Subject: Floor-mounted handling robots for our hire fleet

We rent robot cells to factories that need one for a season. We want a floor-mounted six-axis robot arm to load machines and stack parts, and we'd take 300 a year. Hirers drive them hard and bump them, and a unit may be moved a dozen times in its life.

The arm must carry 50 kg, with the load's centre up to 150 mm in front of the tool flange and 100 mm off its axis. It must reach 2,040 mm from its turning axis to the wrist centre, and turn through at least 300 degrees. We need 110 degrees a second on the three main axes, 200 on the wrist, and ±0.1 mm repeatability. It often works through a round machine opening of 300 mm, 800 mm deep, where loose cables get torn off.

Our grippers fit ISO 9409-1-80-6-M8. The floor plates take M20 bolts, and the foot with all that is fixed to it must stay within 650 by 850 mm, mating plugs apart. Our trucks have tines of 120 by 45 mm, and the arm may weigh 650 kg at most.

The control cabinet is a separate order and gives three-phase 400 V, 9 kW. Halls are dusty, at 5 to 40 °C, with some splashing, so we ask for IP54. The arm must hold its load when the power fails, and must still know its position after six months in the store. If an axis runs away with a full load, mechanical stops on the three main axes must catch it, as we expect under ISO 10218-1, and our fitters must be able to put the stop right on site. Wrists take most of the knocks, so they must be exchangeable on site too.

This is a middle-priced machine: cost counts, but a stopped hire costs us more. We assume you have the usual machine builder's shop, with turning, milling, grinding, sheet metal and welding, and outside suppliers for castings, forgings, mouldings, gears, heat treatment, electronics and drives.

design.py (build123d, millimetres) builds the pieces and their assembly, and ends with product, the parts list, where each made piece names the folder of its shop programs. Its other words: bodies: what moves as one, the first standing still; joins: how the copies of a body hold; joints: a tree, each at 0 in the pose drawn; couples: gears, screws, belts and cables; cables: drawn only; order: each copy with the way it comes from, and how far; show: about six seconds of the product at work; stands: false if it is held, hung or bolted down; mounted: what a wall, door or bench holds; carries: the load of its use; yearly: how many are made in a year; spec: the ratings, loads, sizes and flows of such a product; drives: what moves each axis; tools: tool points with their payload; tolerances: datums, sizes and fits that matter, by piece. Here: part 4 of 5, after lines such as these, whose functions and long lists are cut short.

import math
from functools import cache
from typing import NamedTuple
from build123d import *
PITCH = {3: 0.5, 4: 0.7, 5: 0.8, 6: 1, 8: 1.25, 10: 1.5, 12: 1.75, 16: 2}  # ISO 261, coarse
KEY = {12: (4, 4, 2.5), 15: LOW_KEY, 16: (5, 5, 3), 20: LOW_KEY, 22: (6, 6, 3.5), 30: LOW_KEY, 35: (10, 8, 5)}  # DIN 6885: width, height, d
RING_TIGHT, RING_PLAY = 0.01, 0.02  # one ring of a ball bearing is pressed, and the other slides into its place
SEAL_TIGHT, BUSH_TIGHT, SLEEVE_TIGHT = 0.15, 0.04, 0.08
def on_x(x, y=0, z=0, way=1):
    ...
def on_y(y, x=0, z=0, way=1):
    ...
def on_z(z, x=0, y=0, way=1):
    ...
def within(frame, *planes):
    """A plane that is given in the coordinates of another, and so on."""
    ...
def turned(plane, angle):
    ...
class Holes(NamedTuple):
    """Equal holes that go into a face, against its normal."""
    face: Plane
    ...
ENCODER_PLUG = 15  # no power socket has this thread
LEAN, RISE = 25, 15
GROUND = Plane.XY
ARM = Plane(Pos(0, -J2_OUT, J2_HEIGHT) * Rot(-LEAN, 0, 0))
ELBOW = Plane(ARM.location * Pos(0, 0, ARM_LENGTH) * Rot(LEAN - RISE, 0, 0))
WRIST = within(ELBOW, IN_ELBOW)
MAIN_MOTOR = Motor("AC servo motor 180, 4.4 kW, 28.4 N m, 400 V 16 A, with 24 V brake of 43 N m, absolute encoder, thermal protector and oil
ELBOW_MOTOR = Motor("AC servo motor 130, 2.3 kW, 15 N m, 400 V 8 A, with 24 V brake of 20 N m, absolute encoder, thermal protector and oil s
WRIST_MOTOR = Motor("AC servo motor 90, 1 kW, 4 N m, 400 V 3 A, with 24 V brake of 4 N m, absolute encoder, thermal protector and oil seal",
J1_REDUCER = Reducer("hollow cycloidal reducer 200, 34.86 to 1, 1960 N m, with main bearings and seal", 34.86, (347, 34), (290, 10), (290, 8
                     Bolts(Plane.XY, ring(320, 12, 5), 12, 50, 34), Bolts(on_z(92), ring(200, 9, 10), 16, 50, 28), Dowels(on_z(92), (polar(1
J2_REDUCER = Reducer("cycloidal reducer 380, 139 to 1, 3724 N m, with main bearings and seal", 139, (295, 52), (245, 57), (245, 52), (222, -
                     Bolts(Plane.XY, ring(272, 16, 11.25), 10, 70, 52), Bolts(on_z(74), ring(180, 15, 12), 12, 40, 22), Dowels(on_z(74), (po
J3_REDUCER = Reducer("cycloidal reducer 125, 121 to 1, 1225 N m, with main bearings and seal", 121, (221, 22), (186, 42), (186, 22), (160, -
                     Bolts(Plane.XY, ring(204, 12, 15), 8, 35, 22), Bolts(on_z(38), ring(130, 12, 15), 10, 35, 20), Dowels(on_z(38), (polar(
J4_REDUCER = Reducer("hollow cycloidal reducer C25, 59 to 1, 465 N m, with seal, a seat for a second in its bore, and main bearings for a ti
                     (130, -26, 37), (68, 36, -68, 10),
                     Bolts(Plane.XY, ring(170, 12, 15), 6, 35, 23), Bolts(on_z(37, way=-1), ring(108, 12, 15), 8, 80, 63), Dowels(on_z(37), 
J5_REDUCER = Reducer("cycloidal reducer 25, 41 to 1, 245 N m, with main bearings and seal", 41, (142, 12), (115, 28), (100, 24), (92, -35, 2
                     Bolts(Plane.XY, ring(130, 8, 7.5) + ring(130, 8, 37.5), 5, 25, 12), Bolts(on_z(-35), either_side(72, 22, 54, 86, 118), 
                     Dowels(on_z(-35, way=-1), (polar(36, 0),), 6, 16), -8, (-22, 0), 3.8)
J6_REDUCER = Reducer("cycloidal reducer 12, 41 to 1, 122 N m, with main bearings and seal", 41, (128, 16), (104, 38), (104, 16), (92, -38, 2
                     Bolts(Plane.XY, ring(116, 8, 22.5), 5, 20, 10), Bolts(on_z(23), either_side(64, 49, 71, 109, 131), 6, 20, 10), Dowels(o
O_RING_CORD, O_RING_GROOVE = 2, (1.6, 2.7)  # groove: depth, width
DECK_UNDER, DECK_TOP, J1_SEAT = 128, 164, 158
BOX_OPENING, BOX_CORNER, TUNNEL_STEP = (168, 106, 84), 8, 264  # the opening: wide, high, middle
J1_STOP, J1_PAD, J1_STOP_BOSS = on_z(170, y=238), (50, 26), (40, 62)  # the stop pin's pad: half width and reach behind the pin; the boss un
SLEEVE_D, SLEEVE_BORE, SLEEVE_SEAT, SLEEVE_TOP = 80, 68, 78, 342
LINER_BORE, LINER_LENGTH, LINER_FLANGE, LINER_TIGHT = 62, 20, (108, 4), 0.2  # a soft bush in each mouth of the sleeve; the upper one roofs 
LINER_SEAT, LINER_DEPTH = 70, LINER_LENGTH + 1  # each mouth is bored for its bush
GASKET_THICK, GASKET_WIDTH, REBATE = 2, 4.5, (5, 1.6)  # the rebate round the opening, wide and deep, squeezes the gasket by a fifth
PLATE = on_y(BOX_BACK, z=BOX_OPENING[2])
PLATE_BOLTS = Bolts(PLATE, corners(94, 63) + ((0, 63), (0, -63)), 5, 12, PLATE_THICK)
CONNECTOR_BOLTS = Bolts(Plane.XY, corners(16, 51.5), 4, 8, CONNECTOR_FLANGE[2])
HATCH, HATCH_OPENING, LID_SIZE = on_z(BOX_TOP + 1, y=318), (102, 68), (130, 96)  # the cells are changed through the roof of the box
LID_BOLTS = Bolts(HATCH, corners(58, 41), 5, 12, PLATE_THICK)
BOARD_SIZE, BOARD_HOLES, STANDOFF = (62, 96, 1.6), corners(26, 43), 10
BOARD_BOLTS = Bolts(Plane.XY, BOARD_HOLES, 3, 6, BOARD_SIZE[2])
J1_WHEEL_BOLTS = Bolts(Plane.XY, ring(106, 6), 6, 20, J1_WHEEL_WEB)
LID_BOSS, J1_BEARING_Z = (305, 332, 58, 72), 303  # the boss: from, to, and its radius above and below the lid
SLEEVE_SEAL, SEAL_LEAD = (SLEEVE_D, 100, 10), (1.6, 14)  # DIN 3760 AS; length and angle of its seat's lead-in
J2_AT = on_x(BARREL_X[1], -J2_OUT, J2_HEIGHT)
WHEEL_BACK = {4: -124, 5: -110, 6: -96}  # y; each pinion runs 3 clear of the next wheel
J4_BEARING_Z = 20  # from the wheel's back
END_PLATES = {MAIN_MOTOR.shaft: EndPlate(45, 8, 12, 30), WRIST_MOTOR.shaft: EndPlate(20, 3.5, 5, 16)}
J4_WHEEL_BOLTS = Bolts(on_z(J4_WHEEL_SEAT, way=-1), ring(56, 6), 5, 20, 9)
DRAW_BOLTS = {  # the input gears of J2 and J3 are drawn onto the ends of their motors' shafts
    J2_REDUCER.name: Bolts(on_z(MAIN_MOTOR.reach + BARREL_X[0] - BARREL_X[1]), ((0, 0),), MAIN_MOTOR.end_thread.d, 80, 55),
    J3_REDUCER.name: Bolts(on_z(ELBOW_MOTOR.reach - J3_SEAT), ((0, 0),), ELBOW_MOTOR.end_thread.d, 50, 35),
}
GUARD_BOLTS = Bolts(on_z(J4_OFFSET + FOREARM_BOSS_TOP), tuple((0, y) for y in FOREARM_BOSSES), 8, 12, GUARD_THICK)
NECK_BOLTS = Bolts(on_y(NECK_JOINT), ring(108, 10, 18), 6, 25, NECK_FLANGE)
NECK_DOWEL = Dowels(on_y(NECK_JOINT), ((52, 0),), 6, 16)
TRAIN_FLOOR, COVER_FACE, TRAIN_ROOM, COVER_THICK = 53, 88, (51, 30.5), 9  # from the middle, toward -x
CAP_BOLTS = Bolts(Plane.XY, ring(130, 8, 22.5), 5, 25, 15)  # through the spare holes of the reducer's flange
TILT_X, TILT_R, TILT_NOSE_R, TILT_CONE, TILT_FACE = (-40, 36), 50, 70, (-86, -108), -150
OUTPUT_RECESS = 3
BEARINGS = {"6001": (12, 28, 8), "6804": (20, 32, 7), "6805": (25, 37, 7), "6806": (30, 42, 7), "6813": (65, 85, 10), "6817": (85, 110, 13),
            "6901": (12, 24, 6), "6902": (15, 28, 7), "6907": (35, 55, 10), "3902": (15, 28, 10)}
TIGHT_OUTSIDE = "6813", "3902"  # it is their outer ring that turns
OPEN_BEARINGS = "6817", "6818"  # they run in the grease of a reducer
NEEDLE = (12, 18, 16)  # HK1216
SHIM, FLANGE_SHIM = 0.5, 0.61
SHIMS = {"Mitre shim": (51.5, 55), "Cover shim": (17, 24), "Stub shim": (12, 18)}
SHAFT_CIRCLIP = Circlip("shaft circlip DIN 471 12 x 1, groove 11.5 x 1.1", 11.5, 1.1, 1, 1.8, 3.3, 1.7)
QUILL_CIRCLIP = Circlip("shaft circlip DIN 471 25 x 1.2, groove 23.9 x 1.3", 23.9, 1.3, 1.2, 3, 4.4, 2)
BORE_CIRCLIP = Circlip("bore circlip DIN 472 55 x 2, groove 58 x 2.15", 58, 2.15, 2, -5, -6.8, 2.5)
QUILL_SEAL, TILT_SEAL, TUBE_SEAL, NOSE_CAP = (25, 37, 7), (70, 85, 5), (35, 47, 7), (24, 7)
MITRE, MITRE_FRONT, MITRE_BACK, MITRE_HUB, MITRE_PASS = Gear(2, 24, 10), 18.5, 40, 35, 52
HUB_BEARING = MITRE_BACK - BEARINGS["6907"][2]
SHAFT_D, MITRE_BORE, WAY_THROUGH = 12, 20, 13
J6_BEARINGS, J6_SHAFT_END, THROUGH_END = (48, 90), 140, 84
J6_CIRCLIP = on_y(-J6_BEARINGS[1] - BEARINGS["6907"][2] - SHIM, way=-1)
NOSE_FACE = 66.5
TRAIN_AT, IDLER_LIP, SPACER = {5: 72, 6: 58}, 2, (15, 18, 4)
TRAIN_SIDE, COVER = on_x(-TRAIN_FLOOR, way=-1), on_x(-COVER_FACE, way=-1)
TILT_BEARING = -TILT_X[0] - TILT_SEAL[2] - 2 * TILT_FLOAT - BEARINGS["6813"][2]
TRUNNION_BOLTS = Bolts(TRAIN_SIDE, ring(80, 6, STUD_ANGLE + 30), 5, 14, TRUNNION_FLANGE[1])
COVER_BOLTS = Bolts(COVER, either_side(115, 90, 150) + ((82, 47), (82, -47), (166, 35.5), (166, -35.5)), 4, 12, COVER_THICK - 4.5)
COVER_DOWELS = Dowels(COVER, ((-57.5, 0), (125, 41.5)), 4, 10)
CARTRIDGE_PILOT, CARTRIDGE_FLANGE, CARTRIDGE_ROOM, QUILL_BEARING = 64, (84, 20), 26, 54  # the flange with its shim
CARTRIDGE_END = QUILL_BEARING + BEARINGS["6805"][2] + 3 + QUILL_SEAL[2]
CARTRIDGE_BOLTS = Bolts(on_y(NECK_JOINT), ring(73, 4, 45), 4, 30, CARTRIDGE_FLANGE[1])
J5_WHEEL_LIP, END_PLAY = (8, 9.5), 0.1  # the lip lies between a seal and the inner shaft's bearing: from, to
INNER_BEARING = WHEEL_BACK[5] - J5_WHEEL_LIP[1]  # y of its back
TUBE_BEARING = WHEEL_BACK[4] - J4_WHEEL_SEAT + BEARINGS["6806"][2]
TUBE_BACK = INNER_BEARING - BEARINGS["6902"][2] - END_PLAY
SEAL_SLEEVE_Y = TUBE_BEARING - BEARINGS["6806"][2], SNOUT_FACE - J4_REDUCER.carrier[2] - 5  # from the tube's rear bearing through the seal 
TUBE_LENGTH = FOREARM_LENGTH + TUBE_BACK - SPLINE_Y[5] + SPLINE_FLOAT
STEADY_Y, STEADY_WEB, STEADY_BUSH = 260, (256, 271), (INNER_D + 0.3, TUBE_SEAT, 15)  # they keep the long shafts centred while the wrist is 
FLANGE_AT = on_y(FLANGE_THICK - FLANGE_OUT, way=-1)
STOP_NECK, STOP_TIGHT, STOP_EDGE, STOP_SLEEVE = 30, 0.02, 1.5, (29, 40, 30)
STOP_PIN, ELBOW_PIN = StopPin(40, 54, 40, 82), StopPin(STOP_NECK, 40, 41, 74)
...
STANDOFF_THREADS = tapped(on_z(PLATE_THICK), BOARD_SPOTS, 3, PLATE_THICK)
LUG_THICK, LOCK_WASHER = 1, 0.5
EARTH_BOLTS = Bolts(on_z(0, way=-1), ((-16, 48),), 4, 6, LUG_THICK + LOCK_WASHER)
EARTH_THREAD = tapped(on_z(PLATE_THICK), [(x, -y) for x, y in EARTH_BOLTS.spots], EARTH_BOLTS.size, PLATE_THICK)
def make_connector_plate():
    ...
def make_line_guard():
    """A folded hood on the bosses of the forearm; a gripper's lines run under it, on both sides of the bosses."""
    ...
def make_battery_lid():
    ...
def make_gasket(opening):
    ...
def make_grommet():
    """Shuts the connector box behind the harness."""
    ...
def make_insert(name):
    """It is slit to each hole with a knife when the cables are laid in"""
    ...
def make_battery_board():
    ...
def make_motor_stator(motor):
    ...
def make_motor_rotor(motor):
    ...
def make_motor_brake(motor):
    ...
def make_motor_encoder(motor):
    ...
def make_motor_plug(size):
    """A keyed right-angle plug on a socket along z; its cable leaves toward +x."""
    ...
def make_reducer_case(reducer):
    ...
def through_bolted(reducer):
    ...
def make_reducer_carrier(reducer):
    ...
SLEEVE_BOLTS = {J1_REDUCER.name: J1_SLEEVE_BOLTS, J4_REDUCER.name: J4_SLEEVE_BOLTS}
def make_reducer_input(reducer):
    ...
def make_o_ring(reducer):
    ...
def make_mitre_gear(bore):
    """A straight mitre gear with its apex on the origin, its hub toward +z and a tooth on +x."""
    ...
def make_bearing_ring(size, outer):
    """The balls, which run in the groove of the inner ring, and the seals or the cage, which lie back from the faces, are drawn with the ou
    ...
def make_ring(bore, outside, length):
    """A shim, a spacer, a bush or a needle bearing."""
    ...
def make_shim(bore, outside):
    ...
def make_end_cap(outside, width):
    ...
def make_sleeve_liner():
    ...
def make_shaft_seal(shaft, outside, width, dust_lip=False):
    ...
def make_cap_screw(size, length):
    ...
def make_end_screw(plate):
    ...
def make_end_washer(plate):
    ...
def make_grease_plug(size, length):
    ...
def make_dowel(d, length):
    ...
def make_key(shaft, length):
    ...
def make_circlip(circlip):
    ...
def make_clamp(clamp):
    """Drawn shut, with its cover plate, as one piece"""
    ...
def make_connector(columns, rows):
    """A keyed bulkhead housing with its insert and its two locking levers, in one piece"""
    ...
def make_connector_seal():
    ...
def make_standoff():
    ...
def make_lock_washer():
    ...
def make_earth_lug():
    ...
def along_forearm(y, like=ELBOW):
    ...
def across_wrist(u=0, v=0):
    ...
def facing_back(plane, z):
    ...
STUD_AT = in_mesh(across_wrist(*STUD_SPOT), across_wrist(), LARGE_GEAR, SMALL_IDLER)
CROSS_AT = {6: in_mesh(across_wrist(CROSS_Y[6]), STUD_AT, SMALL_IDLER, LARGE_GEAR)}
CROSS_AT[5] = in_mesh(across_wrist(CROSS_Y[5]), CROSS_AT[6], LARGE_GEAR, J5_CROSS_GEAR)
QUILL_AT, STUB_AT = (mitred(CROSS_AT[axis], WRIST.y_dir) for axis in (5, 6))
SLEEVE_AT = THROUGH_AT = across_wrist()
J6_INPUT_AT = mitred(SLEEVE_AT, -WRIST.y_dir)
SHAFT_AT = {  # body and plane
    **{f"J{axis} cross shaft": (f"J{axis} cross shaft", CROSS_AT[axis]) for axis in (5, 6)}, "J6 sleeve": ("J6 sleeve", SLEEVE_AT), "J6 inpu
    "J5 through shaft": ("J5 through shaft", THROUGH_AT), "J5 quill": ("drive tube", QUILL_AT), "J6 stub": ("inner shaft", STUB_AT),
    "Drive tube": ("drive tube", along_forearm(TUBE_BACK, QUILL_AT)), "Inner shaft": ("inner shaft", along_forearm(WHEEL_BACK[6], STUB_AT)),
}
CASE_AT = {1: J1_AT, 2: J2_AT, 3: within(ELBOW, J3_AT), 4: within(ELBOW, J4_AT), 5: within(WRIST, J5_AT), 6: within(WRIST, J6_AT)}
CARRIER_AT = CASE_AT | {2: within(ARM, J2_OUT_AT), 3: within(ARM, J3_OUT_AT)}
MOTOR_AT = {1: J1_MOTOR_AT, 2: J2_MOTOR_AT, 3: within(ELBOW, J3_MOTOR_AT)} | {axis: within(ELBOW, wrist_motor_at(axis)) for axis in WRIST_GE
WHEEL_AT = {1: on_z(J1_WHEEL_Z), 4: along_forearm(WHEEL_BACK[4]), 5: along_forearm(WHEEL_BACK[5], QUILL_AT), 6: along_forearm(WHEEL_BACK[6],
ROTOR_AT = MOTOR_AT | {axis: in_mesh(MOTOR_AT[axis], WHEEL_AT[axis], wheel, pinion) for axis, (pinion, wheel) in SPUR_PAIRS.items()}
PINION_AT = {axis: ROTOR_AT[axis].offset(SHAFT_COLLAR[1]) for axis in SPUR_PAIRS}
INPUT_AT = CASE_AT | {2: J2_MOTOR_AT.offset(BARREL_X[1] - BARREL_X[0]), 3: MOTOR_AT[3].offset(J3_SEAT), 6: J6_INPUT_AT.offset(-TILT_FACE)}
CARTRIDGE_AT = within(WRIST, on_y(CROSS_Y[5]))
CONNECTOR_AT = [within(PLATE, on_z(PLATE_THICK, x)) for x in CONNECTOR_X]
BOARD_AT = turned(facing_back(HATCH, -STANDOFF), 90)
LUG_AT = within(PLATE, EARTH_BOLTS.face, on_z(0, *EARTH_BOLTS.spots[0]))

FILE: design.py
CONDUIT_CLIPS = [("turret", EAR_CLIP), *[("lower arm", within(ARM, clip)) for clip in ARM_CLIPS], ("elbow", within(ELBOW, ELBOW_CLIPS[0]))]
HARNESS_CLIPS = [("turret", FIN_CLIP), ("elbow", within(ELBOW, ELBOW_CLIPS[1])), ("turret", RIB_CLIP)]
STOPS = [("base", J1_STOP, STOP_PIN), ("lower arm", within(ARM, J2_STOP), STOP_PIN), ("lower arm", within(ARM, J3_STOP), ELBOW_PIN)]
COVER_AT, TOOL_AT = within(WRIST, COVER), within(WRIST, FLANGE_AT)

REDUCERS = {1: J1_REDUCER, 2: J2_REDUCER, 3: J3_REDUCER, 4: J4_REDUCER, 5: J5_REDUCER, 6: J6_REDUCER}
REDUCER_BODIES = {  # of the case, the carrier and the input
    1: ("turret", "base", "J1 centre gear"), 2: ("turret", "lower arm", "J2 rotor"), 3: ("elbow", "lower arm", "J3 rotor"),
    4: ("elbow", "forearm", "J4 wheel"), 5: ("forearm", "tilt", "J5 through shaft"), 6: ("tilt", "flange", "J6 input shaft"),
}
MOTORS = {"Main motor": (MAIN_MOTOR, (1, 2)), "Elbow motor": (ELBOW_MOTOR, (3,)), "Wrist motor": (WRIST_MOTOR, (4, 5, 6))}
MOTOR_OF = {axis: (name, motor, k) for name, (motor, axes) in MOTORS.items() for k, axis in enumerate(axes, 1)}
PINION_ENDS = {"Main pinion": (MAIN_MOTOR, (1,)), "Wrist pinion": (WRIST_MOTOR, (4, 5, 6))}
PLUG_TURN = {1: 0, 2: 180, 3: 225, 4: 180, 5: 135, 6: 45}


def motor_body(axis):
    return "turret" if axis < 3 else "elbow"


def plug_at(axis, k):
    return turned(within(MOTOR_AT[axis], MOTOR_OF[axis][1].socket(k)), PLUG_TURN[axis])


def placed(body, frame, *patterns):
    return [(body, within(frame, place)) for pattern in patterns for place in pattern.places()]


SCREWS = {  # the pattern, and the bodies and frames in which it stands
    **{f"J{axis} case screw": (reducer.case_bolts, [(REDUCER_BODIES[axis][0], CASE_AT[axis])]) for axis, reducer in REDUCERS.items()},
    **{f"J{axis} output screw": (reducer.output_bolts, [(REDUCER_BODIES[axis][1], CARRIER_AT[axis])]) for axis, reducer in REDUCERS.items()},
    **{f"{name} screw": (motor.bolts, [(motor_body(axis), MOTOR_AT[axis]) for axis in axes]) for name, (motor, axes) in MOTORS.items()},
    "Centre gear screw": (J1_WHEEL_BOLTS._replace(face=Plane.XY), [("J1 centre gear", WHEEL_AT[1])]),
    "J4 wheel screw": (J4_WHEEL_BOLTS, [("J4 wheel", WHEEL_AT[4])]),
    "Neck screw": (NECK_BOLTS, [("forearm", WRIST)]),
    "Guard screw": (GUARD_BOLTS, [("forearm", ELBOW)]),
    "Trunnion screw": (TRUNNION_BOLTS, [("forearm", WRIST)]),
    "Cartridge screw": (CARTRIDGE_BOLTS, [("forearm", WRIST)]),
    "Cap screw": (CAP_BOLTS, [("forearm", CASE_AT[5])]),
    "Cover screw": (COVER_BOLTS, [("forearm", WRIST)]),
    "Plate screw": (PLATE_BOLTS, [("base", GROUND)]),
    "Lid screw": (LID_BOLTS, [("base", GROUND)]),
    "Connector screw": (CONNECTOR_BOLTS, [("base", at) for at in CONNECTOR_AT]),
    "Board screw": (BOARD_BOLTS, [("base", BOARD_AT)]),
    "Earth screw": (EARTH_BOLTS, [("base", PLATE)]),
    "Clip screw": (SMALL_CLAMP.bolts, CONDUIT_CLIPS + HARNESS_CLIPS),
    "Base clamp screw": (LARGE_CLAMP.bolts, [("base", BASE_CLIP)]),
    **{f"J{axis} draw bolt": (DRAW_BOLTS[REDUCERS[axis].name], [(f"J{axis} rotor", INPUT_AT[axis])]) for axis in (2, 3)},
}
DOWELS = {  # the pattern, its body and frame, and the copy into which it is pressed
    **{f"J{axis} dowel": (reducer.dowel, REDUCER_BODIES[axis][1], CARRIER_AT[axis], f"J{axis} carrier-1") for axis, reducer in REDUCERS.items()},
    "Neck dowel": (NECK_DOWEL, "forearm", WRIST, "Wrist fork-1"),
    "Cover dowel": (COVER_DOWELS, "forearm", WRIST, "Wrist fork-1"),
}


class Race(NamedTuple):
    """Where a ball bearing stands, the body of each of its rings, and the copy that holds its pressed ring. Where both rings turn under a standing load, the other is pressed too."""
    at: Plane
    inner: str
    outer: str
    holder: str
    other: str = None


def on_shaft(name, z, outer="forearm", holder=None, other=None):
    body, at = SHAFT_AT[name]
    return Race(at.offset(z), body, outer, holder or f"{name}-1", other)


MITRE_SHAFTS = ("J5 quill", "J5 cross shaft", "J6 cross shaft", "J6 sleeve", "J6 input shaft")
RACES = {
    "6001": [on_shaft("J5 through shaft", OUTPUT_RECESS - TILT_X[1], "tilt")],
    "6804": [on_shaft("J6 sleeve", SLEEVE_BEARING)],
    "6805": [on_shaft("J5 quill", QUILL_BEARING)],
    "6806": [on_shaft("Drive tube", TUBE_BACK - TUBE_BEARING, "J4 wheel", other="J4 wheel-1"), on_shaft("Drive tube", STEADY_SHOULDER)],
    "6813": [Race(across_wrist().offset(TILT_BEARING), "forearm", "tilt", "Tilt housing-1")],
    "6817": [Race(WHEEL_AT[4].offset(J4_BEARING_Z), "J4 wheel", "elbow", "J4 wheel-1")],
    "6818": [Race(on_z(J1_BEARING_Z), "J1 centre gear", "turret", "J1 input-1")],
    "6901": [on_shaft("J6 stub", STUB_BEARING), *[on_shaft(name, COVER_FACE) for name in ("J5 cross shaft", "J6 cross shaft", "J5 through shaft")]],
    "6902": [on_shaft("Inner shaft", WHEEL_BACK[6] - INNER_BEARING, "drive tube", other="J5 wheel-1")],
    "6907": [*[on_shaft(name, HUB_BEARING, holder=f"Mitre gear-{k}") for k, name in enumerate(MITRE_SHAFTS[:4], 1)], *[on_shaft("J6 input shaft", z, "tilt") for z in J6_BEARINGS]],
    "3902": [*[Race(STUD_AT.offset(TRAIN_AT[axis] + IDLER_LIP), "forearm", f"J{axis} idler", f"Small idler-{axis - 4}") for axis in (5, 6)],
             Race(CROSS_AT[6].offset(TRAIN_AT[5] + IDLER_LIP), "J6 cross shaft", "large idler", "Large idler-1", "J6 cross shaft-1")],
}
KEY_SEATS = {name: shaft.seats for name, shaft in SHAFTS.items()} | {name: (shaft.seat,) for name, shaft in LONG_SHAFTS.items()}
KEY_SIZES = {"Gear key": (MITRE_BORE, LONG_KEY), "Wheel key": (MITRE_BORE, SHORT_KEY), "Shaft key": (SHAFT_D, LONG_KEY), "Short key": (SHAFT_D, SHORT_KEY)}
KEYS = {key: [(name, seat) for name, seats in KEY_SEATS.items() for seat in seats if (KEY[seat.shaft], seat.length) == (KEY[shaft], length)] for key, (shaft, length) in KEY_SIZES.items()}
PORTS = (("base", GROUND, BASE_PORTS), ("turret", GROUND, TURRET_PORTS), ("lower arm", ARM, ARM_PORTS), ("elbow", ELBOW, (*ELBOW_PORTS, ELBOW_DATUM)),
         ("forearm", WRIST, FORK_PORTS), ("tilt", WRIST, TILT_PORTS), ("forearm", CASE_AT[5], (CAP_PORT,)), ("forearm", COVER_AT, COVER_PORTS))
WHEEL_PLACES = {
    "J1 centre gear": [("J1 centre gear", WHEEL_AT[1])], "J4 wheel": [("J4 wheel", WHEEL_AT[4])], "J5 wheel": [("drive tube", WHEEL_AT[5])], "J6 wheel": [("inner shaft", WHEEL_AT[6])],
    **{f"J{axis} pinion": [(f"J{axis} rotor", at)] for axis, at in PINION_AT.items()},
    "J5 cross gear": [("J5 cross shaft", CROSS_AT[5].offset(TRAIN_AT[5]))],
    "Through gear": [("J5 through shaft", THROUGH_AT.offset(TRAIN_AT[5]))],
    "J6 train gear": [("J6 cross shaft", CROSS_AT[6].offset(TRAIN_AT[6])), ("J6 sleeve", SLEEVE_AT.offset(TRAIN_AT[6]))],
    "Large idler": [("large idler", CROSS_AT[6].offset(TRAIN_AT[5]))],
    "Small idler": [(f"J{axis} idler", STUD_AT.offset(TRAIN_AT[axis])) for axis in (5, 6)],
}

COPIES = {
    "Base": [("base", GROUND)],
    "Turret": [("turret", GROUND)],
    "Lower arm": [("lower arm", ARM)],
    "Elbow housing": [("elbow", ELBOW)],
    "Forearm": [("forearm", ELBOW)],
    "Wrist fork": [("forearm", WRIST)],
    "Tilt housing": [("tilt", WRIST)],
    "Tool flange": [("flange", TOOL_AT)],
    "Wrist cap": [("forearm", CASE_AT[5])],
    "Gear cover": [("forearm", COVER_AT)],
    "Trunnion": [("forearm", across_wrist())],
    "Neck cartridge": [("forearm", CARTRIDGE_AT)],
    "Cable sleeve": [("base", GROUND)],
    "Sleeve liner": [("base", on_z(DECK_UNDER, way=-1)), ("base", on_z(SLEEVE_TOP))],
    "Sleeve seal": [("turret", on_z(LID_BOSS[1], way=-1))],
    "Seal sleeve": [("drive tube", along_forearm(SEAL_SLEEVE_Y[0]))],
    "Tube seal": [("forearm", facing_back(CARRIER_AT[4], J4_REDUCER.carrier[2]))],
    "Tube bush": [("drive tube", facing_back(SHAFT_AT["Drive tube"][1], TUBE_LENGTH - BUSH_SEAT.depth + STEADY_BUSH[2]))],
    "Needle bearing": [("drive tube", QUILL_AT.offset(NEEDLE_AT))],
    "Mitre gear": [SHAFT_AT[name] for name in MITRE_SHAFTS],
    "Inner mitre gear": [SHAFT_AT["J6 stub"]],
    "Mitre shim": [*[("forearm", CROSS_AT[axis].offset(HUB_BEARING - SHIM)) for axis in (5, 6)],
                   ("tilt", J6_INPUT_AT.offset(J6_BEARINGS[0] - SHIM)), ("tilt", within(WRIST, J6_CIRCLIP).offset(-SHIM))],
    "Cartridge shim": [("forearm", within(WRIST, CARTRIDGE_BOLTS.face))],
    "Trunnion shim": [("forearm", within(WRIST, TRAIN_SIDE))],
    "Cover shim": [("forearm", CROSS_AT[axis].offset(COVER_JOURNAL[1])) for axis in (5, 6)],

    "Stub shim": [("inner shaft", STUB_AT.offset(MITRE_BACK))],
    "Idler stud": [("forearm", STUD_AT)],
    "Spacer": [("forearm", STUD_AT.offset(TRAIN_END[6])), ("forearm", STUD_AT.offset(TRAIN_END[5])), ("J6 cross shaft", CROSS_AT[6].offset(TRAIN_END[5]))],
    "Quill seal": [("forearm", facing_back(CARTRIDGE_AT, CARTRIDGE_END)), ("drive tube", facing_back(WHEEL_AT[5], J5_WHEEL_LIP[0]))],
    "Tilt seal": [("tilt", within(WRIST, on_x(TILT_X[0])))],
    "Nose cap": [("forearm", within(WRIST, on_y(NOSE_FACE)))],
    "Shaft circlip": [("inner shaft", facing_back(STUB_AT, STUB_RINGS[0])), ("inner shaft", STUB_AT.offset(STUB_RINGS[1])), ("J5 through shaft", facing_back(THROUGH_AT, TRAIN_AT[5]))],
    "Quill circlip": [("drive tube", QUILL_AT.offset(QUILL_RING))],
    "Bore circlip": [("tilt", within(WRIST, J6_CIRCLIP))],
    "Line guard": [("forearm", ELBOW)],
    "Battery lid": [("base", HATCH)],
    "Lid gasket": [("base", HATCH.offset(-REBATE[1]))],
    "Connector plate": [("base", PLATE)],
    "Plate gasket": [("base", PLATE.offset(-REBATE[1]))],
    "Harness grommet": [("base", GROMMET)],
    "Power connector": [("base", CONNECTOR_AT[0])],
    "Signal connector": [("base", CONNECTOR_AT[1])],
    "Connector seal": [("base", at) for at in CONNECTOR_AT],
    "Standoff": [("base", within(HATCH, on_z(0, x, y, way=-1))) for x, y in BOARD_SPOTS],
    "Battery board": [("base", BOARD_AT)],
    "Earth lug": [("base", LUG_AT)],
    "Conduit clamp": CONDUIT_CLIPS,
    "Harness clip": HARNESS_CLIPS,
    "Harness clamp": [("base", BASE_CLIP)],
    "Base insert": [("base", LARGE_CLAMP.way(BASE_CLIP, -INSERT_THICK / 2))],
    "Trunk insert": [(body, turned(SMALL_CLAMP.way(face, -INSERT_THICK / 2), angle)) for (body, face), angle in zip(HARNESS_CLIPS, (0, TRUNK_TWIST))],
    "Branch insert": [("turret", SMALL_CLAMP.way(RIB_CLIP, -INSERT_THICK / 2))],
    "Lock washer": [("base", LUG_AT.offset(LUG_THICK))],
    "Stop pin": [(body, at) for body, at, pin in STOPS if pin == STOP_PIN],
    "Elbow stop pin": [(body, at) for body, at, pin in STOPS if pin == ELBOW_PIN],
    "Stop sleeve": [(body, at.offset(pin.shoulder)) for body, at, pin in STOPS],
    "Grease plug": [(body, within(frame, hole.face)) for body, frame, holes in PORTS for hole in holes],
    "Large plug": [("turret", plug_at(axis, 1)) for axis in (1, 2)],
    "Small plug": [("elbow", plug_at(axis, 1)) for axis in (3, 4, 5, 6)],
    "Encoder plug": [(motor_body(axis), plug_at(axis, 0)) for axis in MOTOR_AT],
    **{name: [place] for name, place in SHAFT_AT.items()},
    **WHEEL_PLACES,
    **{f"{name} {part}": [(f"J{axis} rotor", PINION_AT[axis].offset(pinion_seat(motor) + above)) for axis in axes]
       for name, (motor, axes) in PINION_ENDS.items() for part, above in (("washer", 0), ("screw", END_PLATES[motor.shaft].thick))},
    **{f"{name} {part}": [(motor_body(axis), MOTOR_AT[axis]) for axis in axes] for name, (_, axes) in MOTORS.items() for part in ("stator", "brake", "encoder")},
    **{f"{name} rotor": [(f"J{axis} rotor", ROTOR_AT[axis]) for axis in axes] for name, (_, axes) in MOTORS.items()},
    **{f"J{axis} {part}": [(body, at[axis])] for axis, bodies in REDUCER_BODIES.items() for part, body, at in zip(("case", "carrier", "input"), bodies, (CASE_AT, CARRIER_AT, INPUT_AT))},
    **{f"J{axis} O-ring": [(REDUCER_BODIES[axis][0], CASE_AT[axis].offset(reducer.o_ring))] for axis, reducer in REDUCERS.items()},
    **{f"Bearing {size} inner": [(race.inner, race.at) for race in races] for size, races in RACES.items()},
    **{f"Bearing {size} outer": [(race.outer, race.at) for race in races] for size, races in RACES.items()},
    **{key: [(SHAFT_AT[shaft][0], within(SHAFT_AT[shaft][1], seat.floor)) for shaft, seat in seats] for key, seats in KEYS.items()},
    **{name: [copy for body, frame in frames for copy in placed(body, frame, bolts)] for name, (bolts, frames) in SCREWS.items()},
    **{name: placed(body, frame, pins) for name, (pins, body, frame, _) in DOWELS.items()},
}


def places(name):
    return [plane.location for _, plane in COPIES[name]]


def place(name):
    return places(name)[0]


def screw(name):
    bolts, _ = SCREWS[name]
    return make_cap_screw(bolts.size, bolts.length)


def dowel(name):
    pins = DOWELS[name][0]
    return make_dowel(pins.d, pins.length)


if __name__ == "__main__":
    assembly = Compound(children=[
        place("Base") * make_base(),  # Base-1
        place("Turret") * make_turret(),  # Turret-1
        place("Lower arm") * make_lower_arm(),  # Lower arm-1
        place("Elbow housing") * make_elbow_housing(),  # Elbow housing-1
        place("Forearm") * make_forearm(),  # Forearm-1
        place("Wrist fork") * make_wrist_fork(),  # Wrist fork-1
        place("Tilt housing") * make_tilt_housing(),  # Tilt housing-1
        place("Tool flange") * make_tool_flange(),  # Tool flange-1
        place("Wrist cap") * make_wrist_cap(),  # Wrist cap-1
        place("Gear cover") * make_gear_cover(),  # Gear cover-1
        place("Trunnion") * make_trunnion(),  # Trunnion-1
        place("Neck cartridge") * make_cartridge(),  # Neck cartridge-1
        place("Cable sleeve") * make_cable_sleeve(),  # Cable sleeve-1
        place("Drive tube") * make_long_shaft("Drive tube"),  # Drive tube-1
        place("Inner shaft") * make_long_shaft("Inner shaft"),  # Inner shaft-1
        place("J5 cross shaft") * make_shaft("J5 cross shaft"),  # J5 cross shaft-1
        place("J6 cross shaft") * make_shaft("J6 cross shaft"),  # J6 cross shaft-1
        place("J6 sleeve") * make_shaft("J6 sleeve"),  # J6 sleeve-1
        place("J6 input shaft") * make_shaft("J6 input shaft"),  # J6 input shaft-1
        place("J5 through shaft") * make_shaft("J5 through shaft"),  # J5 through shaft-1
        place("J5 quill") * make_shaft("J5 quill"),  # J5 quill-1
        place("J6 stub") * make_shaft("J6 stub"),  # J6 stub-1
        place("J1 centre gear") * make_wheel("J1 centre gear"),  # J1 centre gear-1
        place("J1 pinion") * make_wheel("J1 pinion"),  # J1 pinion-1
        place("J4 wheel") * make_wheel("J4 wheel"),  # J4 wheel-1
        place("J4 pinion") * make_wheel("J4 pinion"),  # J4 pinion-1
        place("J5 wheel") * make_wheel("J5 wheel"),  # J5 wheel-1
        place("J5 pinion") * make_wheel("J5 pinion"),  # J5 pinion-1
        place("J6 wheel") * make_wheel("J6 wheel"),  # J6 wheel-1
        place("J6 pinion") * make_wheel("J6 pinion"),  # J6 pinion-1
        place("J5 cross gear") * make_wheel("J5 cross gear"),  # J5 cross gear-1
        place("Through gear") * make_wheel("Through gear"),  # Through gear-1
        place("Large idler") * make_wheel("Large idler"),  # Large idler-1
        *[at * make_wheel("J6 train gear") for at in places("J6 train gear")],  # J6 train gear
        *[at * make_wheel("Small idler") for at in places("Small idler")],  # Small idler
        place("Connector plate") * make_connector_plate(),  # Connector plate-1
        place("Plate gasket") * make_gasket(BOX_OPENING),  # Plate gasket-1
        place("Line guard") * make_line_guard(),  # Line guard-1
        place("Battery lid") * make_battery_lid(),  # Battery lid-1
        place("Lid gasket") * make_gasket(HATCH_OPENING),  # Lid gasket-1
        place("Battery board") * make_battery_board(),  # Battery board-1
        place("Harness grommet") * make_grommet(),  # Harness grommet-1
        place("Idler stud") * make_idler_stud(),  # Idler stud-1
        place("Seal sleeve") * make_seal_sleeve(),  # Seal sleeve-1
        place("Cartridge shim") * make_flange_shim("Cartridge shim"),  # Cartridge shim-1
        place("Trunnion shim") * make_flange_shim("Trunnion shim"),  # Trunnion shim-1
        *[at * make_stop_pin(STOP_PIN) for at in places("Stop pin")],  # Stop pin
        place("Elbow stop pin") * make_stop_pin(ELBOW_PIN),  # Elbow stop pin-1
        place("Base insert") * make_insert("Base insert"),  # Base insert-1
        *[at * make_insert("Trunk insert") for at in places("Trunk insert")],  # Trunk insert
        place("Branch insert") * make_insert("Branch insert"),  # Branch insert-1
        *[at * make_motor_stator(MAIN_MOTOR) for at in places("Main motor stator")],  # Main motor stator
        *[at * make_motor_rotor(MAIN_MOTOR) for at in places("Main motor rotor")],  # Main motor rotor
        *[at * make_motor_brake(MAIN_MOTOR) for at in places("Main motor brake")],  # Main motor brake
        *[at * make_motor_encoder(MAIN_MOTOR) for at in places("Main motor encoder")],  # Main motor encoder
        place("Elbow motor stator") * make_motor_stator(ELBOW_MOTOR),  # Elbow motor stator-1
        place("Elbow motor rotor") * make_motor_rotor(ELBOW_MOTOR),  # Elbow motor rotor-1
        place("Elbow motor brake") * make_motor_brake(ELBOW_MOTOR),  # Elbow motor brake-1
        place("Elbow motor encoder") * make_motor_encoder(ELBOW_MOTOR),  # Elbow motor encoder-1
        *[at * make_motor_stator(WRIST_MOTOR) for at in places("Wrist motor stator")],  # Wrist motor stator
        *[at * make_motor_rotor(WRIST_MOTOR) for at in places("Wrist motor rotor")],  # Wrist motor rotor
        *[at * make_motor_brake(WRIST_MOTOR) for at in places("Wrist motor brake")],  # Wrist motor brake
        *[at * make_motor_encoder(WRIST_MOTOR) for at in places("Wrist motor encoder")],  # Wrist motor encoder
        *[at * make_motor_plug(MAIN_MOTOR.plug) for at in places("Large plug")],  # Large plug
        *[at * make_motor_plug(WRIST_MOTOR.plug) for at in places("Small plug")],  # Small plug
        *[at * make_motor_plug(ENCODER_PLUG) for at in places("Encoder plug")],  # Encoder plug
        place("J1 case") * make_reducer_case(J1_REDUCER),  # J1 case-1
        place("J1 carrier") * make_reducer_carrier(J1_REDUCER),  # J1 carrier-1
        place("J1 input") * make_reducer_input(J1_REDUCER),  # J1 input-1
        place("J1 O-ring") * make_o_ring(J1_REDUCER),  # J1 O-ring-1
        place("J2 case") * make_reducer_case(J2_REDUCER),  # J2 case-1
        place("J2 carrier") * make_reducer_carrier(J2_REDUCER),  # J2 carrier-1
        place("J2 input") * make_reducer_input(J2_REDUCER),  # J2 input-1
        place("J2 O-ring") * make_o_ring(J2_REDUCER),  # J2 O-ring-1
        place("J3 case") * make_reducer_case(J3_REDUCER),  # J3 case-1
        place("J3 carrier") * make_reducer_carrier(J3_REDUCER),  # J3 carrier-1
        place("J3 input") * make_reducer_input(J3_REDUCER),  # J3 input-1
        place("J3 O-ring") * make_o_ring(J3_REDUCER),  # J3 O-ring-1
        place("J4 case") * make_reducer_case(J4_REDUCER),  # J4 case-1
        place("J4 carrier") * make_reducer_carrier(J4_REDUCER),  # J4 carrier-1
        place("J4 input") * make_reducer_input(J4_REDUCER),  # J4 input-1
        place("J4 O-ring") * make_o_ring(J4_REDUCER),  # J4 O-ring-1
        place("J5 case") * make_reducer_case(J5_REDUCER),  # J5 case-1
        place("J5 carrier") * make_reducer_carrier(J5_REDUCER),  # J5 carrier-1
        place("J5 input") * make_reducer_input(J5_REDUCER),  # J5 input-1
        place("J5 O-ring") * make_o_ring(J5_REDUCER),  # J5 O-ring-1
        place("J6 case") * make_reducer_case(J6_REDUCER),  # J6 case-1
        place("J6 carrier") * make_reducer_carrier(J6_REDUCER),  # J6 carrier-1
        place("J6 input") * make_reducer_input(J6_REDUCER),  # J6 input-1
        place("J6 O-ring") * make_o_ring(J6_REDUCER),  # J6 O-ring-1
        *[at * make_mitre_gear(MITRE_BORE) for at in places("Mitre gear")],  # Mitre gear
        place("Inner mitre gear") * make_mitre_gear(SHAFT_D),  # Inner mitre gear-1
        place("Bearing 6001 inner") * make_bearing_ring("6001", outer=False),  # Bearing 6001 inner-1
        place("Bearing 6001 outer") * make_bearing_ring("6001", outer=True),  # Bearing 6001 outer-1
        place("Bearing 6804 inner") * make_bearing_ring("6804", outer=False),  # Bearing 6804 inner-1
        place("Bearing 6804 outer") * make_bearing_ring("6804", outer=True),  # Bearing 6804 outer-1
        place("Bearing 6805 inner") * make_bearing_ring("6805", outer=False),  # Bearing 6805 inner-1
        place("Bearing 6805 outer") * make_bearing_ring("6805", outer=True),  # Bearing 6805 outer-1
        *[at * make_bearing_ring("6806", outer=False) for at in places("Bearing 6806 inner")],  # Bearing 6806 inner
        *[at * make_bearing_ring("6806", outer=True) for at in places("Bearing 6806 outer")],  # Bearing 6806 outer
        place("Bearing 6902 inner") * make_bearing_ring("6902", outer=False),  # Bearing 6902 inner-1
        place("Bearing 6902 outer") * make_bearing_ring("6902", outer=True),  # Bearing 6902 outer-1
        place("Bearing 6813 inner") * make_bearing_ring("6813", outer=False),  # Bearing 6813 inner-1
        place("Bearing 6813 outer") * make_bearing_ring("6813", outer=True),  # Bearing 6813 outer-1
        place("Bearing 6817 inner") * make_bearing_ring("6817", outer=False),  # Bearing 6817 inner-1
        place("Bearing 6817 outer") * make_bearing_ring("6817", outer=True),  # Bearing 6817 outer-1
        place("Bearing 6818 inner") * make_bearing_ring("6818", outer=False),  # Bearing 6818 inner-1
        place("Bearing 6818 outer") * make_bearing_ring("6818", outer=True),  # Bearing 6818 outer-1
        *[at * make_bearing_ring("6901", outer=False) for at in places("Bearing 6901 inner")],  # Bearing 6901 inner
        *[at * make_bearing_ring("6901", outer=True) for at in places("Bearing 6901 outer")],  # Bearing 6901 outer
        *[at * make_bearing_ring("6907", outer=False) for at in places("Bearing 6907 inner")],  # Bearing 6907 inner
        *[at * make_bearing_ring("6907", outer=True) for at in places("Bearing 6907 outer")],  # Bearing 6907 outer
        *[at * make_bearing_ring("3902", outer=False) for at in places("Bearing 3902 inner")],  # Bearing 3902 inner
        *[at * make_bearing_ring("3902", outer=True) for at in places("Bearing 3902 outer")],  # Bearing 3902 outer
        place("Needle bearing") * make_ring(NEEDLE[0] + RING_PLAY, *NEEDLE[1:]),  # Needle bearing-1
        place("Tube bush") * make_ring(STEADY_BUSH[0], STEADY_BUSH[1] + BUSH_TIGHT, STEADY_BUSH[2]),  # Tube bush-1
        *[at * make_ring(SPACER[0] + 0.1, *SPACER[1:]) for at in places("Spacer")],  # Spacer
        *[at * make_shim(*SHIMS["Mitre shim"]) for at in places("Mitre shim")],  # Mitre shim
        *[at * make_shim(*SHIMS["Cover shim"]) for at in places("Cover shim")],  # Cover shim
        place("Stub shim") * make_shim(*SHIMS["Stub shim"]),  # Stub shim-1
        *[at * make_sleeve_liner() for at in places("Sleeve liner")],  # Sleeve liner
        place("Sleeve seal") * make_shaft_seal(*SLEEVE_SEAL, dust_lip=True),  # Sleeve seal-1
        *[at * make_shaft_seal(*QUILL_SEAL) for at in places("Quill seal")],  # Quill seal
        place("Tube seal") * make_shaft_seal(*TUBE_SEAL),  # Tube seal-1
        place("Tilt seal") * make_shaft_seal(*TILT_SEAL),  # Tilt seal-1
        place("Nose cap") * make_end_cap(*NOSE_CAP),  # Nose cap-1
        *[at * make_circlip(SHAFT_CIRCLIP) for at in places("Shaft circlip")],  # Shaft circlip
        place("Quill circlip") * make_circlip(QUILL_CIRCLIP),  # Quill circlip-1
        place("Bore circlip") * make_circlip(BORE_CIRCLIP),  # Bore circlip-1
        place("Power connector") * make_connector(4, 8),  # Power connector-1
        place("Signal connector") * make_connector(6, 12),  # Signal connector-1
        *[at * make_connector_seal() for at in places("Connector seal")],  # Connector seal
        *[at * make_standoff() for at in places("Standoff")],  # Standoff
        place("Earth lug") * make_earth_lug(),  # Earth lug-1
        place("Lock washer") * make_lock_washer(),  # Lock washer-1
        *[at * make_clamp(CONDUIT_CLAMP) for at in places("Conduit clamp")],  # Conduit clamp
        *[at * make_clamp(SMALL_CLAMP) for at in places("Harness clip")],  # Harness clip
        place("Harness clamp") * make_clamp(LARGE_CLAMP),  # Harness clamp-1
        *[at * make_ring(*STOP_SLEEVE) for at in places("Stop sleeve")],  # Stop sleeve
        *[at * make_grease_plug(PLUG_D, PLUG_LENGTH) for at in places("Grease plug")],  # Grease plug
        *[at * make_key(*KEY_SIZES["Gear key"]) for at in places("Gear key")],  # Gear key
        *[at * make_key(*KEY_SIZES["Wheel key"]) for at in places("Wheel key")],  # Wheel key
        *[at * make_key(*KEY_SIZES["Shaft key"]) for at in places("Shaft key")],  # Shaft key
        place("Short key") * make_key(*KEY_SIZES["Short key"]),  # Short key-1
        place("Main pinion washer") * make_end_washer(END_PLATES[MAIN_MOTOR.shaft]),  # Main pinion washer-1
        place("Main pinion screw") * make_end_screw(END_PLATES[MAIN_MOTOR.shaft]),  # Main pinion screw-1
        *[at * make_end_washer(END_PLATES[WRIST_MOTOR.shaft]) for at in places("Wrist pinion washer")],  # Wrist pinion washer
        *[at * make_end_screw(END_PLATES[WRIST_MOTOR.shaft]) for at in places("Wrist pinion screw")],  # Wrist pinion screw
        place("J1 dowel") * dowel("J1 dowel"),  # J1 dowel-1
        place("J2 dowel") * dowel("J2 dowel"),  # J2 dowel-1
        place("J3 dowel") * dowel("J3 dowel"),  # J3 dowel-1
        place("J4 dowel") * dowel("J4 dowel"),  # J4 dowel-1
        place("J5 dowel") * dowel("J5 dowel"),  # J5 dowel-1
        place("J6 dowel") * dowel("J6 dowel"),  # J6 dowel-1
        place("Neck dowel") * dowel("Neck dowel"),  # Neck dowel-1
        *[at * dowel("Cover dowel") for at in places("Cover dowel")],  # Cover dowel
        *[at * screw("J1 case screw") for at in places("J1 case screw")],  # J1 case screw
        *[at * screw("J2 case screw") for at in places("J2 case screw")],  # J2 case screw
        *[at * screw("J3 case screw") for at in places("J3 case screw")],  # J3 case screw
        *[at * screw("J4 case screw") for at in places("J4 case screw")],  # J4 case screw
        *[at * screw("J5 case screw") for at in places("J5 case screw")],  # J5 case screw
        *[at * screw("J6 case screw") for at in places("J6 case screw")],  # J6 case screw
        *[at * screw("J1 output screw") for at in places("J1 output screw")],  # J1 output screw
        *[at * screw("J2 output screw") for at in places("J2 output screw")],  # J2 output screw
        *[at * screw("J3 output screw") for at in places("J3 output screw")],  # J3 output screw
        *[at * screw("J4 output screw") for at in places("J4 output screw")],  # J4 output screw
        *[at * screw("J5 output screw") for at in places("J5 output screw")],  # J5 output screw
        *[at * screw("J6 output screw") for at in places("J6 output screw")],  # J6 output screw
        *[at * screw("Main motor screw") for at in places("Main motor screw")],  # Main motor screw
        *[at * screw("Elbow motor screw") for at in places("Elbow motor screw")],  # Elbow motor screw
        *[at * screw("Wrist motor screw") for at in places("Wrist motor screw")],  # Wrist motor screw
        *[at * screw("Centre gear screw") for at in places("Centre gear screw")],  # Centre gear screw
        *[at * screw("J4 wheel screw") for at in places("J4 wheel screw")],  # J4 wheel screw
        *[at * screw("Neck screw") for at in places("Neck screw")],  # Neck screw
        *[at * screw("Guard screw") for at in places("Guard screw")],  # Guard screw
        *[at * screw("Trunnion screw") for at in places("Trunnion screw")],  # Trunnion screw
        *[at * screw("Cartridge screw") for at in places("Cartridge screw")],  # Cartridge screw
        *[at * screw("Cap screw") for at in places("Cap screw")],  # Cap screw
        *[at * screw("Cover screw") for at in places("Cover screw")],  # Cover screw
        *[at * screw("Plate screw") for at in places("Plate screw")],  # Plate screw
        *[at * screw("Lid screw") for at in places("Lid screw")],  # Lid screw
        *[at * screw("Connector screw") for at in places("Connector screw")],  # Connector screw
        *[at * screw("Board screw") for at in places("Board screw")],  # Board screw
        place("Earth screw") * screw("Earth screw"),  # Earth screw-1
        *[at * screw("Clip screw") for at in places("Clip screw")],  # Clip screw
        *[at * screw("Base clamp screw") for at in places("Base clamp screw")],  # Base clamp screw
        place("J2 draw bolt") * screw("J2 draw bolt"),  # J2 draw bolt-1
        place("J3 draw bolt") * screw("J3 draw bolt"),  # J3 draw bolt-1
    ])


# ---------------------------------------------------------------- the product
def xyz(vector):
    return [round(value, 3) for value in vector]


def way(frame, x=0, y=0, z=0):
    return [round(value, 6) for value in (frame.x_dir * x + frame.y_dir * y + frame.z_dir * z).normalized()]


def copies(*names):
    return [f"{name}-{k}" for name in names for k in range(1, len(COPIES[name]) + 1)]


def thread(face, d, pitch, start, end, male=False):
    return {"male": male, "d": d, "pitch": pitch, "from": xyz(face.offset(start).origin), "to": xyz(face.offset(end).origin)}


def threads(*features):
    return [thread(within(cut.face, on_z(0, *spot)), cut.d, cut.pitch, 0, -cut.depth) for cut in features if isinstance(cut, Holes) and cut.kind == "tapped" for spot in cut.spots]


def made(name, material, finish, *features):
    return {name: {"folder": name.lower().replace(" ", "_"), "material": material, "finish": finish} | ({"threads": threads(*features)} if threads(*features) else {})}


def bought(name, material, finish, grams, tapped_holes=()):
    return {"bought": name, "material": material, "finish": finish, "grams": round(grams, 1)} | ({"threads": list(tapped_holes)} if tapped_holes else {})


WHITE, BLACK, STEEL = "#e6e6e4 paint", "black paint", "bright steel"
ALLOY, CASE_STEEL, ALUMINIUM = "alloy steel 42CrMo4", "case-hardening steel 16MnCr5", "aluminium A356"


def motor_pieces(name, motor):
    sockets = [thread(motor.socket(k), motor.plug_size(k), 1, 14, 4, male=True) for k in (0, 1)]
    return {f"{name} stator": bought(motor.name, "aluminium 6061-T6", BLACK, 650 * motor.kg, sockets),
            f"{name} rotor": bought(motor.name, "steel C45", STEEL, 255 * motor.kg, threads(motor.end_thread)),
            f"{name} brake": bought(motor.name, "steel C45", "blackened steel", 90 * motor.kg),
            f"{name} encoder": bought(motor.name, "PBT-GF30", "green plastic", 5 * motor.kg)}


def reducer_pieces(axis, reducer):
    finish = BLACK if axis < 3 else WHITE
    output = [] if through_bolted(reducer) else threads(reducer.output_bolts.threads)
    sleeve = threads(SLEEVE_BOLTS[reducer.name].threads) if reducer.name in SLEEVE_BOLTS else []
    case, carrier, drive = (share * reducer.kg for share in {1: (300, 650, 50), 4: (350, 460, 190)}.get(axis, (300, 650, 20)))  # grams in a kilogram
    return {f"J{axis} case": bought(reducer.name, "ductile iron", finish, case),
            f"J{axis} carrier": bought(reducer.name, "ductile iron", finish, carrier, output),
            f"J{axis} input": bought(reducer.name, CASE_STEEL, STEEL, drive, sleeve),
            f"J{axis} O-ring": {"bought": f"ORING {reducer.spigot[0] - 2 * O_RING_GROOVE[0]:g}x{O_RING_CORD}", "material": "rubber NBR", "finish": "black rubber"}}


def bearing_pieces(size):
    bore, outside, width = BEARINGS[size]
    grams = 0.0045 * (outside ** 2 - bore ** 2) * width
    name = f"{'double-row' if size == '3902' else 'deep-groove'} ball bearing {size}{'' if size in OPEN_BEARINGS else '-2RS'} C3, {bore} x {outside} x {width}"
    return {f"Bearing {size} {side}": bought(name, "bearing steel 100Cr6", STEEL, share * grams) for side, share in (("inner", 0.35), ("outer", 0.65))}


PIECES = {
    **made("Base", "ductile iron", WHITE, *BASE),
    **made("Turret", "ductile iron", WHITE, *TURRET),
    **made("Lower arm", "ductile iron", WHITE, *LOWER_ARM),
    **made("Elbow housing", "ductile iron", WHITE, *ELBOW_HOUSING),
    **made("Forearm", ALUMINIUM, WHITE, *FOREARM),
    **made("Wrist fork", ALUMINIUM, WHITE, *WRIST_FORK),
    **made("Tilt housing", ALUMINIUM, WHITE, *TILT_HOUSING),
    **made("Tool flange", ALLOY, "blackened steel", *FLANGE_HOLES),
    **made("Wrist cap", "aluminium 6061-T6", WHITE, CAP_PORT),
    **made("Gear cover", "aluminium 6061-T6", WHITE, *COVER_PORTS),
    **made("Trunnion", "steel C45", STEEL),
    **made("Cable sleeve", "steel C45", "blackened steel"),
    **{key: value for name in SHAFT_AT for key, value in made(name, ALLOY, STEEL).items()},
    **{key: value for name in WHEELS for key, value in made(name, CASE_STEEL, STEEL).items()},
    **made("Connector plate", "steel DC01", "zinc steel", PLATE_THREADS, EARTH_THREAD),
    **made("Plate gasket", "rubber NBR", "black rubber"),
    **made("Battery board", "FR4", "green"),
    **made("Harness grommet", "foam", "black rubber"),  # closed-cell EPDM
    **made("Idler stud", "steel C45", STEEL),
    **made("Neck cartridge", "steel C45", STEEL),
    **made("Battery lid", "steel DC01", "zinc steel", STANDOFF_THREADS),
    **made("Line guard", "steel DC01", "zinc steel"),
    **made("Lid gasket", "rubber NBR", "black rubber"),
    **made("Seal sleeve", "steel C45", STEEL),
    **{key: value for name in FLANGE_SHIMS for key, value in made(name, "steel DC01", STEEL).items()},

    **{key: value for name, pin in (("Stop pin", STOP_PIN), ("Elbow stop pin", ELBOW_PIN)) for key, value in made(name, "structural steel S355", "blackened steel", *pin.holes).items()},
    **{key: value for name in INSERTS for key, value in made(name, "rubber NBR", "black rubber").items()},
    **{key: value for name, (motor, _) in MOTORS.items() for key, value in motor_pieces(name, motor).items()},
    **{key: value for axis, reducer in REDUCERS.items() for key, value in reducer_pieces(axis, reducer).items()},
    **{key: value for size in BEARINGS for key, value in bearing_pieces(size).items()},
    **{name: bought(f"keyed right-angle servo plug M{size} x 1, {insert}", "zinc", BLACK, grams, [thread(Plane.XY, size, 1, 4, 14)])
       for name, size, insert, grams in (("Large plug", MAIN_MOTOR.plug, "power and brake, 630 V 46 A", 160), ("Small plug", WRIST_MOTOR.plug, "power and brake, 630 V 20 A", 60),
                                         ("Encoder plug", ENCODER_PLUG, "8 shielded signal pins, 60 V 3 A", 45))},
    **{name: bought(f"hardened and ground mitre gear, module {MITRE.module}, {MITRE.teeth} teeth, bore ground to {pressed(bore):g} IT6, with keyway{hub}", "steel C45", STEEL, grams)
       for name, bore, hub, grams in (("Mitre gear", MITRE_BORE, f", hub ground for {MITRE_HUB} js5 when pressed on", 150), ("Inner mitre gear", SHAFT_D, "", 185))},
    **{name: bought(f"precision shim ring {bore} x {outside} x {SHIM}, steel", "steel C45", STEEL, 0.0031 * (outside ** 2 - bore ** 2)) for name, (bore, outside) in SHIMS.items()},
    **{name: bought("rotary shaft seal {} x {} x {}, type {}, nbr".format(*seal, kind), "rubber", "black rubber", grams)
       for name, seal, kind, grams in (("Sleeve seal", SLEEVE_SEAL, "AS", 62), ("Tilt seal", TILT_SEAL, "A", 17), ("Quill seal", QUILL_SEAL, "A", 8), ("Tube seal", TUBE_SEAL, "A", 11))},
    **{name: bought(circlip.name, "spring steel", "blackened spring steel", grams) | {"flexible": True}
       for name, circlip, grams in (("Shaft circlip", SHAFT_CIRCLIP, 0.5), ("Quill circlip", QUILL_CIRCLIP, 1.9), ("Bore circlip", BORE_CIRCLIP, 9))},
    "Needle bearing": bought("drawn cup needle bearing HK1216-2RS, {} x {} x {}".format(*NEEDLE), "bearing steel 100Cr6", STEEL, 13),
    "Spacer": bought("ground spacer ring {} x {} x {}, steel".format(*SPACER), "steel C45", STEEL, 2.4),
    "Tube bush": bought("plain bush {:g} x {} x {}, POM".format(*STEADY_BUSH), "POM", "white plastic", 3),
    "Nose cap": bought("sealing end cap {} x {}, steel covered with nbr".format(*NOSE_CAP), "rubber", "black rubber", 4),
    "Sleeve liner": bought(f"cable protection bush with a rounded mouth, {LINER_BORE} x {LINER_SEAT}, flange {LINER_FLANGE[0]}, POM", "POM", "black plastic", 57),
    "Stop sleeve": bought("polyurethane sleeve {} x {} x {}, 90 Shore A".format(*STOP_SLEEVE), "TPU", "black rubber", 20),
    "Power connector": bought("heavy-duty bulkhead connector 16 B, two levers, keyed, modular, 500 V 40 A on 12 pins and 16 A on 20", "aluminium A380", "grey paint", 280),
    "Signal connector": bought("heavy-duty bulkhead connector 16 B, two levers, keyed, 72 pins, 250 V 10 A", "aluminium A380", "grey paint", 250),
    "Connector seal": bought("flange gasket for a bulkhead housing 16 B, nbr", "rubber NBR", "black rubber", 1.3),
    "Standoff": bought(f"male-female hexagon standoff M3 x {STANDOFF} + 4.5, 5.5 across flats, brass", "brass C360", "brass", 2,
                       [thread(Plane.XY, 3, PITCH[3], 0, -4.5, male=True), thread(Plane.XY, 3, PITCH[3], STANDOFF, STANDOFF - 7)]),
    "Earth lug": bought("ring terminal M4 for 4 mm2, bare", "copper", "tin", 1.5),
    "Lock washer": bought("toothed lock washer DIN6797 A 4.3", "spring steel", "zinc steel", 0.1),
    "Conduit clamp": bought(f"block clamp DIN 3015-1 size 5 with steel cover plate, ribbed for conduit of {CONDUIT_CLAMP.bore}", "PA6", "black plastic", 115),
    "Harness clip": bought(f"block clamp DIN 3015-1 size 5 with steel cover plate, bore {SMALL_CLAMP.bore}", "PA6", "black plastic", 110),
    "Harness clamp": bought(f"block clamp DIN 3015-1 size 6 with steel cover plate, bore {LARGE_CLAMP.bore}", "PA6", "black plastic", 135),
    "Grease plug": bought("taper screw plug DIN906 M10x1, steel, hexagon socket 5", "mild steel S235", "zinc steel", 3.9, [thread(Plane.XY, PLUG_D, 1, 0, -PLUG_LENGTH, male=True)]),
    **{name: bought(f"parallel key DIN6885 A {KEY[shaft][0]} x {KEY[shaft][1]} x {length}, steel C45", "steel C45", STEEL, 0.12 * length) for name, (shaft, length) in KEY_SIZES.items()},
    **{f"{name} washer": bought("countersunk shaft-end washer {} x {} for M{}, steel".format(*END_PLATES[motor.shaft]), "steel C45", "blackened steel", grams)
       for (name, (motor, _)), grams in zip(PINION_ENDS.items(), (82, 7))},
    **{f"{name} screw": {"bought": "ISO10642 M{}x{}".format(*END_PLATES[motor.shaft][2:])} for name, (motor, _) in PINION_ENDS.items()},
    # The screws are of class 12.9. All go in with threadlocker, which also seals the few threads that run through a wall; it isn't drawn
    **{name: {"bought": f"ISO4762 M{bolts.size}x{bolts.length}", "finish": "blackened steel" if "motor" in name or name == "J2 case screw" else "zinc steel"} for name, (bolts, _) in SCREWS.items()},
    **{name: {"bought": f"ISO2338 {pins.d}x{pins.length}"} for name, (pins, *_) in DOWELS.items()},
}

BODIES = {}
for piece_name, piece_copies in COPIES.items():
    for number, (body_name, _) in enumerate(piece_copies, 1):
        BODIES.setdefault(body_name, []).append(f"{piece_name}-{number}")


def motor_copy(axis, part):
    name, _, k = MOTOR_OF[axis]
    return f"{name} {part}-{k}"


def keys_of(shaft):
    return [f"{key}-{k}" for key, seats in KEYS.items() for k, (owner, _) in enumerate(seats, 1) if owner == shaft]


PRESSED = [
    ("Cable sleeve-1", "Base-1"), ("Sleeve seal-1", "Turret-1"), ("Harness grommet-1", "Base-1"), *[(liner, "Cable sleeve-1") for liner in copies("Sleeve liner")],
    *zip(copies("Stop pin", "Elbow stop pin"), ("Base-1", "Lower arm-1", "Lower arm-1")), *zip(copies("Stop sleeve"), copies("Stop pin", "Elbow stop pin")),
    ("Seal sleeve-1", "Drive tube-1"), ("Tube seal-1", "J4 carrier-1"), ("Quill seal-2", "J5 wheel-1"),
    ("Tube bush-1", "Drive tube-1"), ("J5 wheel-1", "Drive tube-1"), ("J6 wheel-1", "Inner shaft-1"),
    ("Needle bearing-1", "J5 quill-1"), ("Quill seal-1", "Neck cartridge-1"), ("Tilt seal-1", "Tilt housing-1"), ("Nose cap-1", "Wrist fork-1"), ("Idler stud-1", "Wrist fork-1"),
    *zip(copies("Mitre gear", "Inner mitre gear"), copies(*MITRE_SHAFTS, "J6 stub")),
    *zip(copies("J5 cross gear", "Through gear", "J6 train gear"), copies("J5 cross shaft", "J5 through shaft", "J6 cross shaft", "J6 sleeve")),
    ("J5 input-1", "J5 through shaft-1"), ("J6 input-1", "J6 input shaft-1"),
    # Keys and dowels are tight by their standard fits, h9 in P9 and m6 in H7; they are drawn at their nominal sizes
    *[(key, f"{shaft}-1") for shaft in KEY_SEATS for key in keys_of(shaft)],
    *[(pin, holder) for name, (*_, holder) in DOWELS.items() for pin in copies(name)],
    *[(f"Bearing {size} {'outer' if size in TIGHT_OUTSIDE else 'inner'}-{k}", race.holder) for size, races in RACES.items() for k, race in enumerate(races, 1)],
    *[(f"Bearing {size} {'inner' if size in TIGHT_OUTSIDE else 'outer'}-{k}", race.other) for size, races in RACES.items() for k, race in enumerate(races, 1) if race.other],
]
CLAMPED = list(zip(copies("Trunk insert", "Branch insert", "Base insert"), copies("Harness clip", "Harness clamp")))
SNAPPED = [*zip(copies("Shaft circlip"), ("J6 stub-1", "J6 stub-1", "J5 through shaft-1")), ("Quill circlip-1", "J5 quill-1"), ("Bore circlip-1", "Tilt housing-1")]


def hinge(name, on, moves, at, *limits):
    return {"name": name, "type": "hinge", "on": on, "moves": moves, "at": xyz(at.origin), "axis": way(at, z=1)} | ({"range": list(limits)} if limits else {})


def rotor(body, on, at):
    return hinge(body, on, body, at)


# Plus tips J2, J3 and J5 forward and down. J2 goes 130 forward and 80 back from upright, J3 79 down and 145 up from square.
# The ranges are the controller's; the stops of J1, J2 and J3 are met about 2 degrees beyond them.
JOINTS = [
    hinge("J1", "base", "turret", GROUND, -170, 170),
    hinge("J2", "turret", "lower arm", J2_AT, LEAN - 80, LEAN + 130),
    hinge("J3", "lower arm", "elbow", CASE_AT[3], RISE - LEAN - 145, RISE - LEAN + 79),
    hinge("J4", "elbow", "forearm", CASE_AT[4], -360, 360),
    hinge("J5", "forearm", "tilt", CASE_AT[5], -120, 120),
    hinge("J6", "tilt", "flange", CASE_AT[6], -360, 360),
    rotor("J1 centre gear", "turret", CASE_AT[1]),
    *[rotor(f"J{axis} rotor", motor_body(axis), at) for axis, at in MOTOR_AT.items()],
    rotor("J4 wheel", "elbow", WHEEL_AT[4]),
    rotor("drive tube", "forearm", QUILL_AT),
    rotor("inner shaft", "forearm", STUB_AT),
    *[rotor(f"J{axis} cross shaft", "forearm", CROSS_AT[axis]) for axis in (5, 6)],
    *[rotor(f"J{axis} idler", "forearm", STUD_AT) for axis in (5, 6)],
    rotor("large idler", "forearm", CROSS_AT[6]),
    rotor("J5 through shaft", "forearm", THROUGH_AT),
    # The J6 sleeve runs in the trunnion, on the tilt axis; its turn is counted from the tilt housing, whose mitre gear it drives
    rotor("J6 sleeve", "tilt", SLEEVE_AT),
    rotor("J6 input shaft", "tilt", J6_INPUT_AT),
]


def spur_couple(follower, driver):
    """Between two copies of spur gears whose hinges point the same way."""
    (follows, gear), (drive, other) = ((WHEEL_PLACES[name][int(k) - 1][0], WHEELS[name].gear) for name, k in (copy.split("-") for copy in (follower, driver)))
    return {"follows": follows, "drive": drive, "ratio": -other.teeth / gear.teeth, "between": [follower, driver]}


def motor_couple(axis, wheel, sense=1):
    couple = spur_couple(f"J{axis} pinion-1", f"{wheel}-1")
    return couple | {"ratio": sense * couple["ratio"]}


COUPLES = [
    *[{"follows": REDUCER_BODIES[axis][2], "drive": f"J{axis}", "ratio": sense * reducer.ratio, "between": [f"J{axis} input-1", f"J{axis} carrier-1"], "unit": True}
      for (axis, reducer), sense in zip(REDUCERS.items(), (1, 1, -1, 1, -1, 1))],
    spur_couple("Small idler-1", "Through gear-1"), spur_couple("Large idler-1", "Small idler-1"), spur_couple("J5 cross gear-1", "Large idler-1"),
    {"follows": "drive tube", "drive": "J5 cross shaft", "ratio": -1, "between": ["Mitre gear-1", "Mitre gear-2"]},
    {"follows": "J6 sleeve", "drive": "J6 input shaft", "ratio": -1, "between": ["Mitre gear-4", "Mitre gear-5"]},
    spur_couple("Small idler-2", "J6 train gear-2"), spur_couple("J6 train gear-1", "Small idler-2"),
    {"follows": "inner shaft", "drive": "J6 cross shaft", "ratio": -1, "between": ["Inner mitre gear-1", "Mitre gear-3"]},
    motor_couple(1, "J1 centre gear"), motor_couple(4, "J4 wheel"),
    # The wrist is coupled: the J5 motor also turns with J4, and the J6 motor with J4 and J5. A couple and a drive's "with" name one joint each
    motor_couple(5, "J5 wheel", -1), motor_couple(6, "J6 wheel", -1),
]
RATINGS = {1: (1960, 4900, 145), 2: (3150, 7900, 129), 3: (1225, 3060, 148), 4: (265, 660, 230), 5: (235, 610, 250), 6: (122, 244, 290)}  # N m rated and peak, degrees a second
DRIVES = [{"joint": f"J{axis}", "by": [motor_copy(axis, "stator"), motor_copy(axis, "rotor")], "rated": rated, "peak": peak, "speed": speed, "brake": True}
          | ({"with": f"J{axis - 1}"} if axis > 4 else {}) for axis, (rated, peak, speed) in RATINGS.items()]


# ---------------------------------------------------------------- order of assembly
def put(what, direction=None, travel=80):
    return {"put": [what] if isinstance(what, str) else list(what)} | ({"from": direction, "travel": travel} if direction else {})


def fit(name, steps, direction, travel):
    """A group that is built on the bench and then put in."""
    return [{"group": name, "steps": steps}, put(f"@{name}", direction, travel)]


def from_outside(name, *numbers, travel=20):
    """Each copy comes in along its own axis."""
    steps = {}
    for k in numbers or range(1, len(COPIES[name]) + 1):
        steps.setdefault(tuple(way(COPIES[name][k - 1][1], z=1)), []).append(f"{name}-{k}")
    travel = SCREWS[name][0].length + 10 if name in SCREWS else travel
    return [put(names, list(direction), travel) for direction, names in steps.items()]


def keys_into(shaft):
    return [put(key, way(SHAFT_AT[shaft][1], x=1), 10) for key in keys_of(shaft)]


def bearing(size, k, direction, travel=30):
    return put([f"Bearing {size} inner-{k}", f"Bearing {size} outer-{k}"], direction, travel)
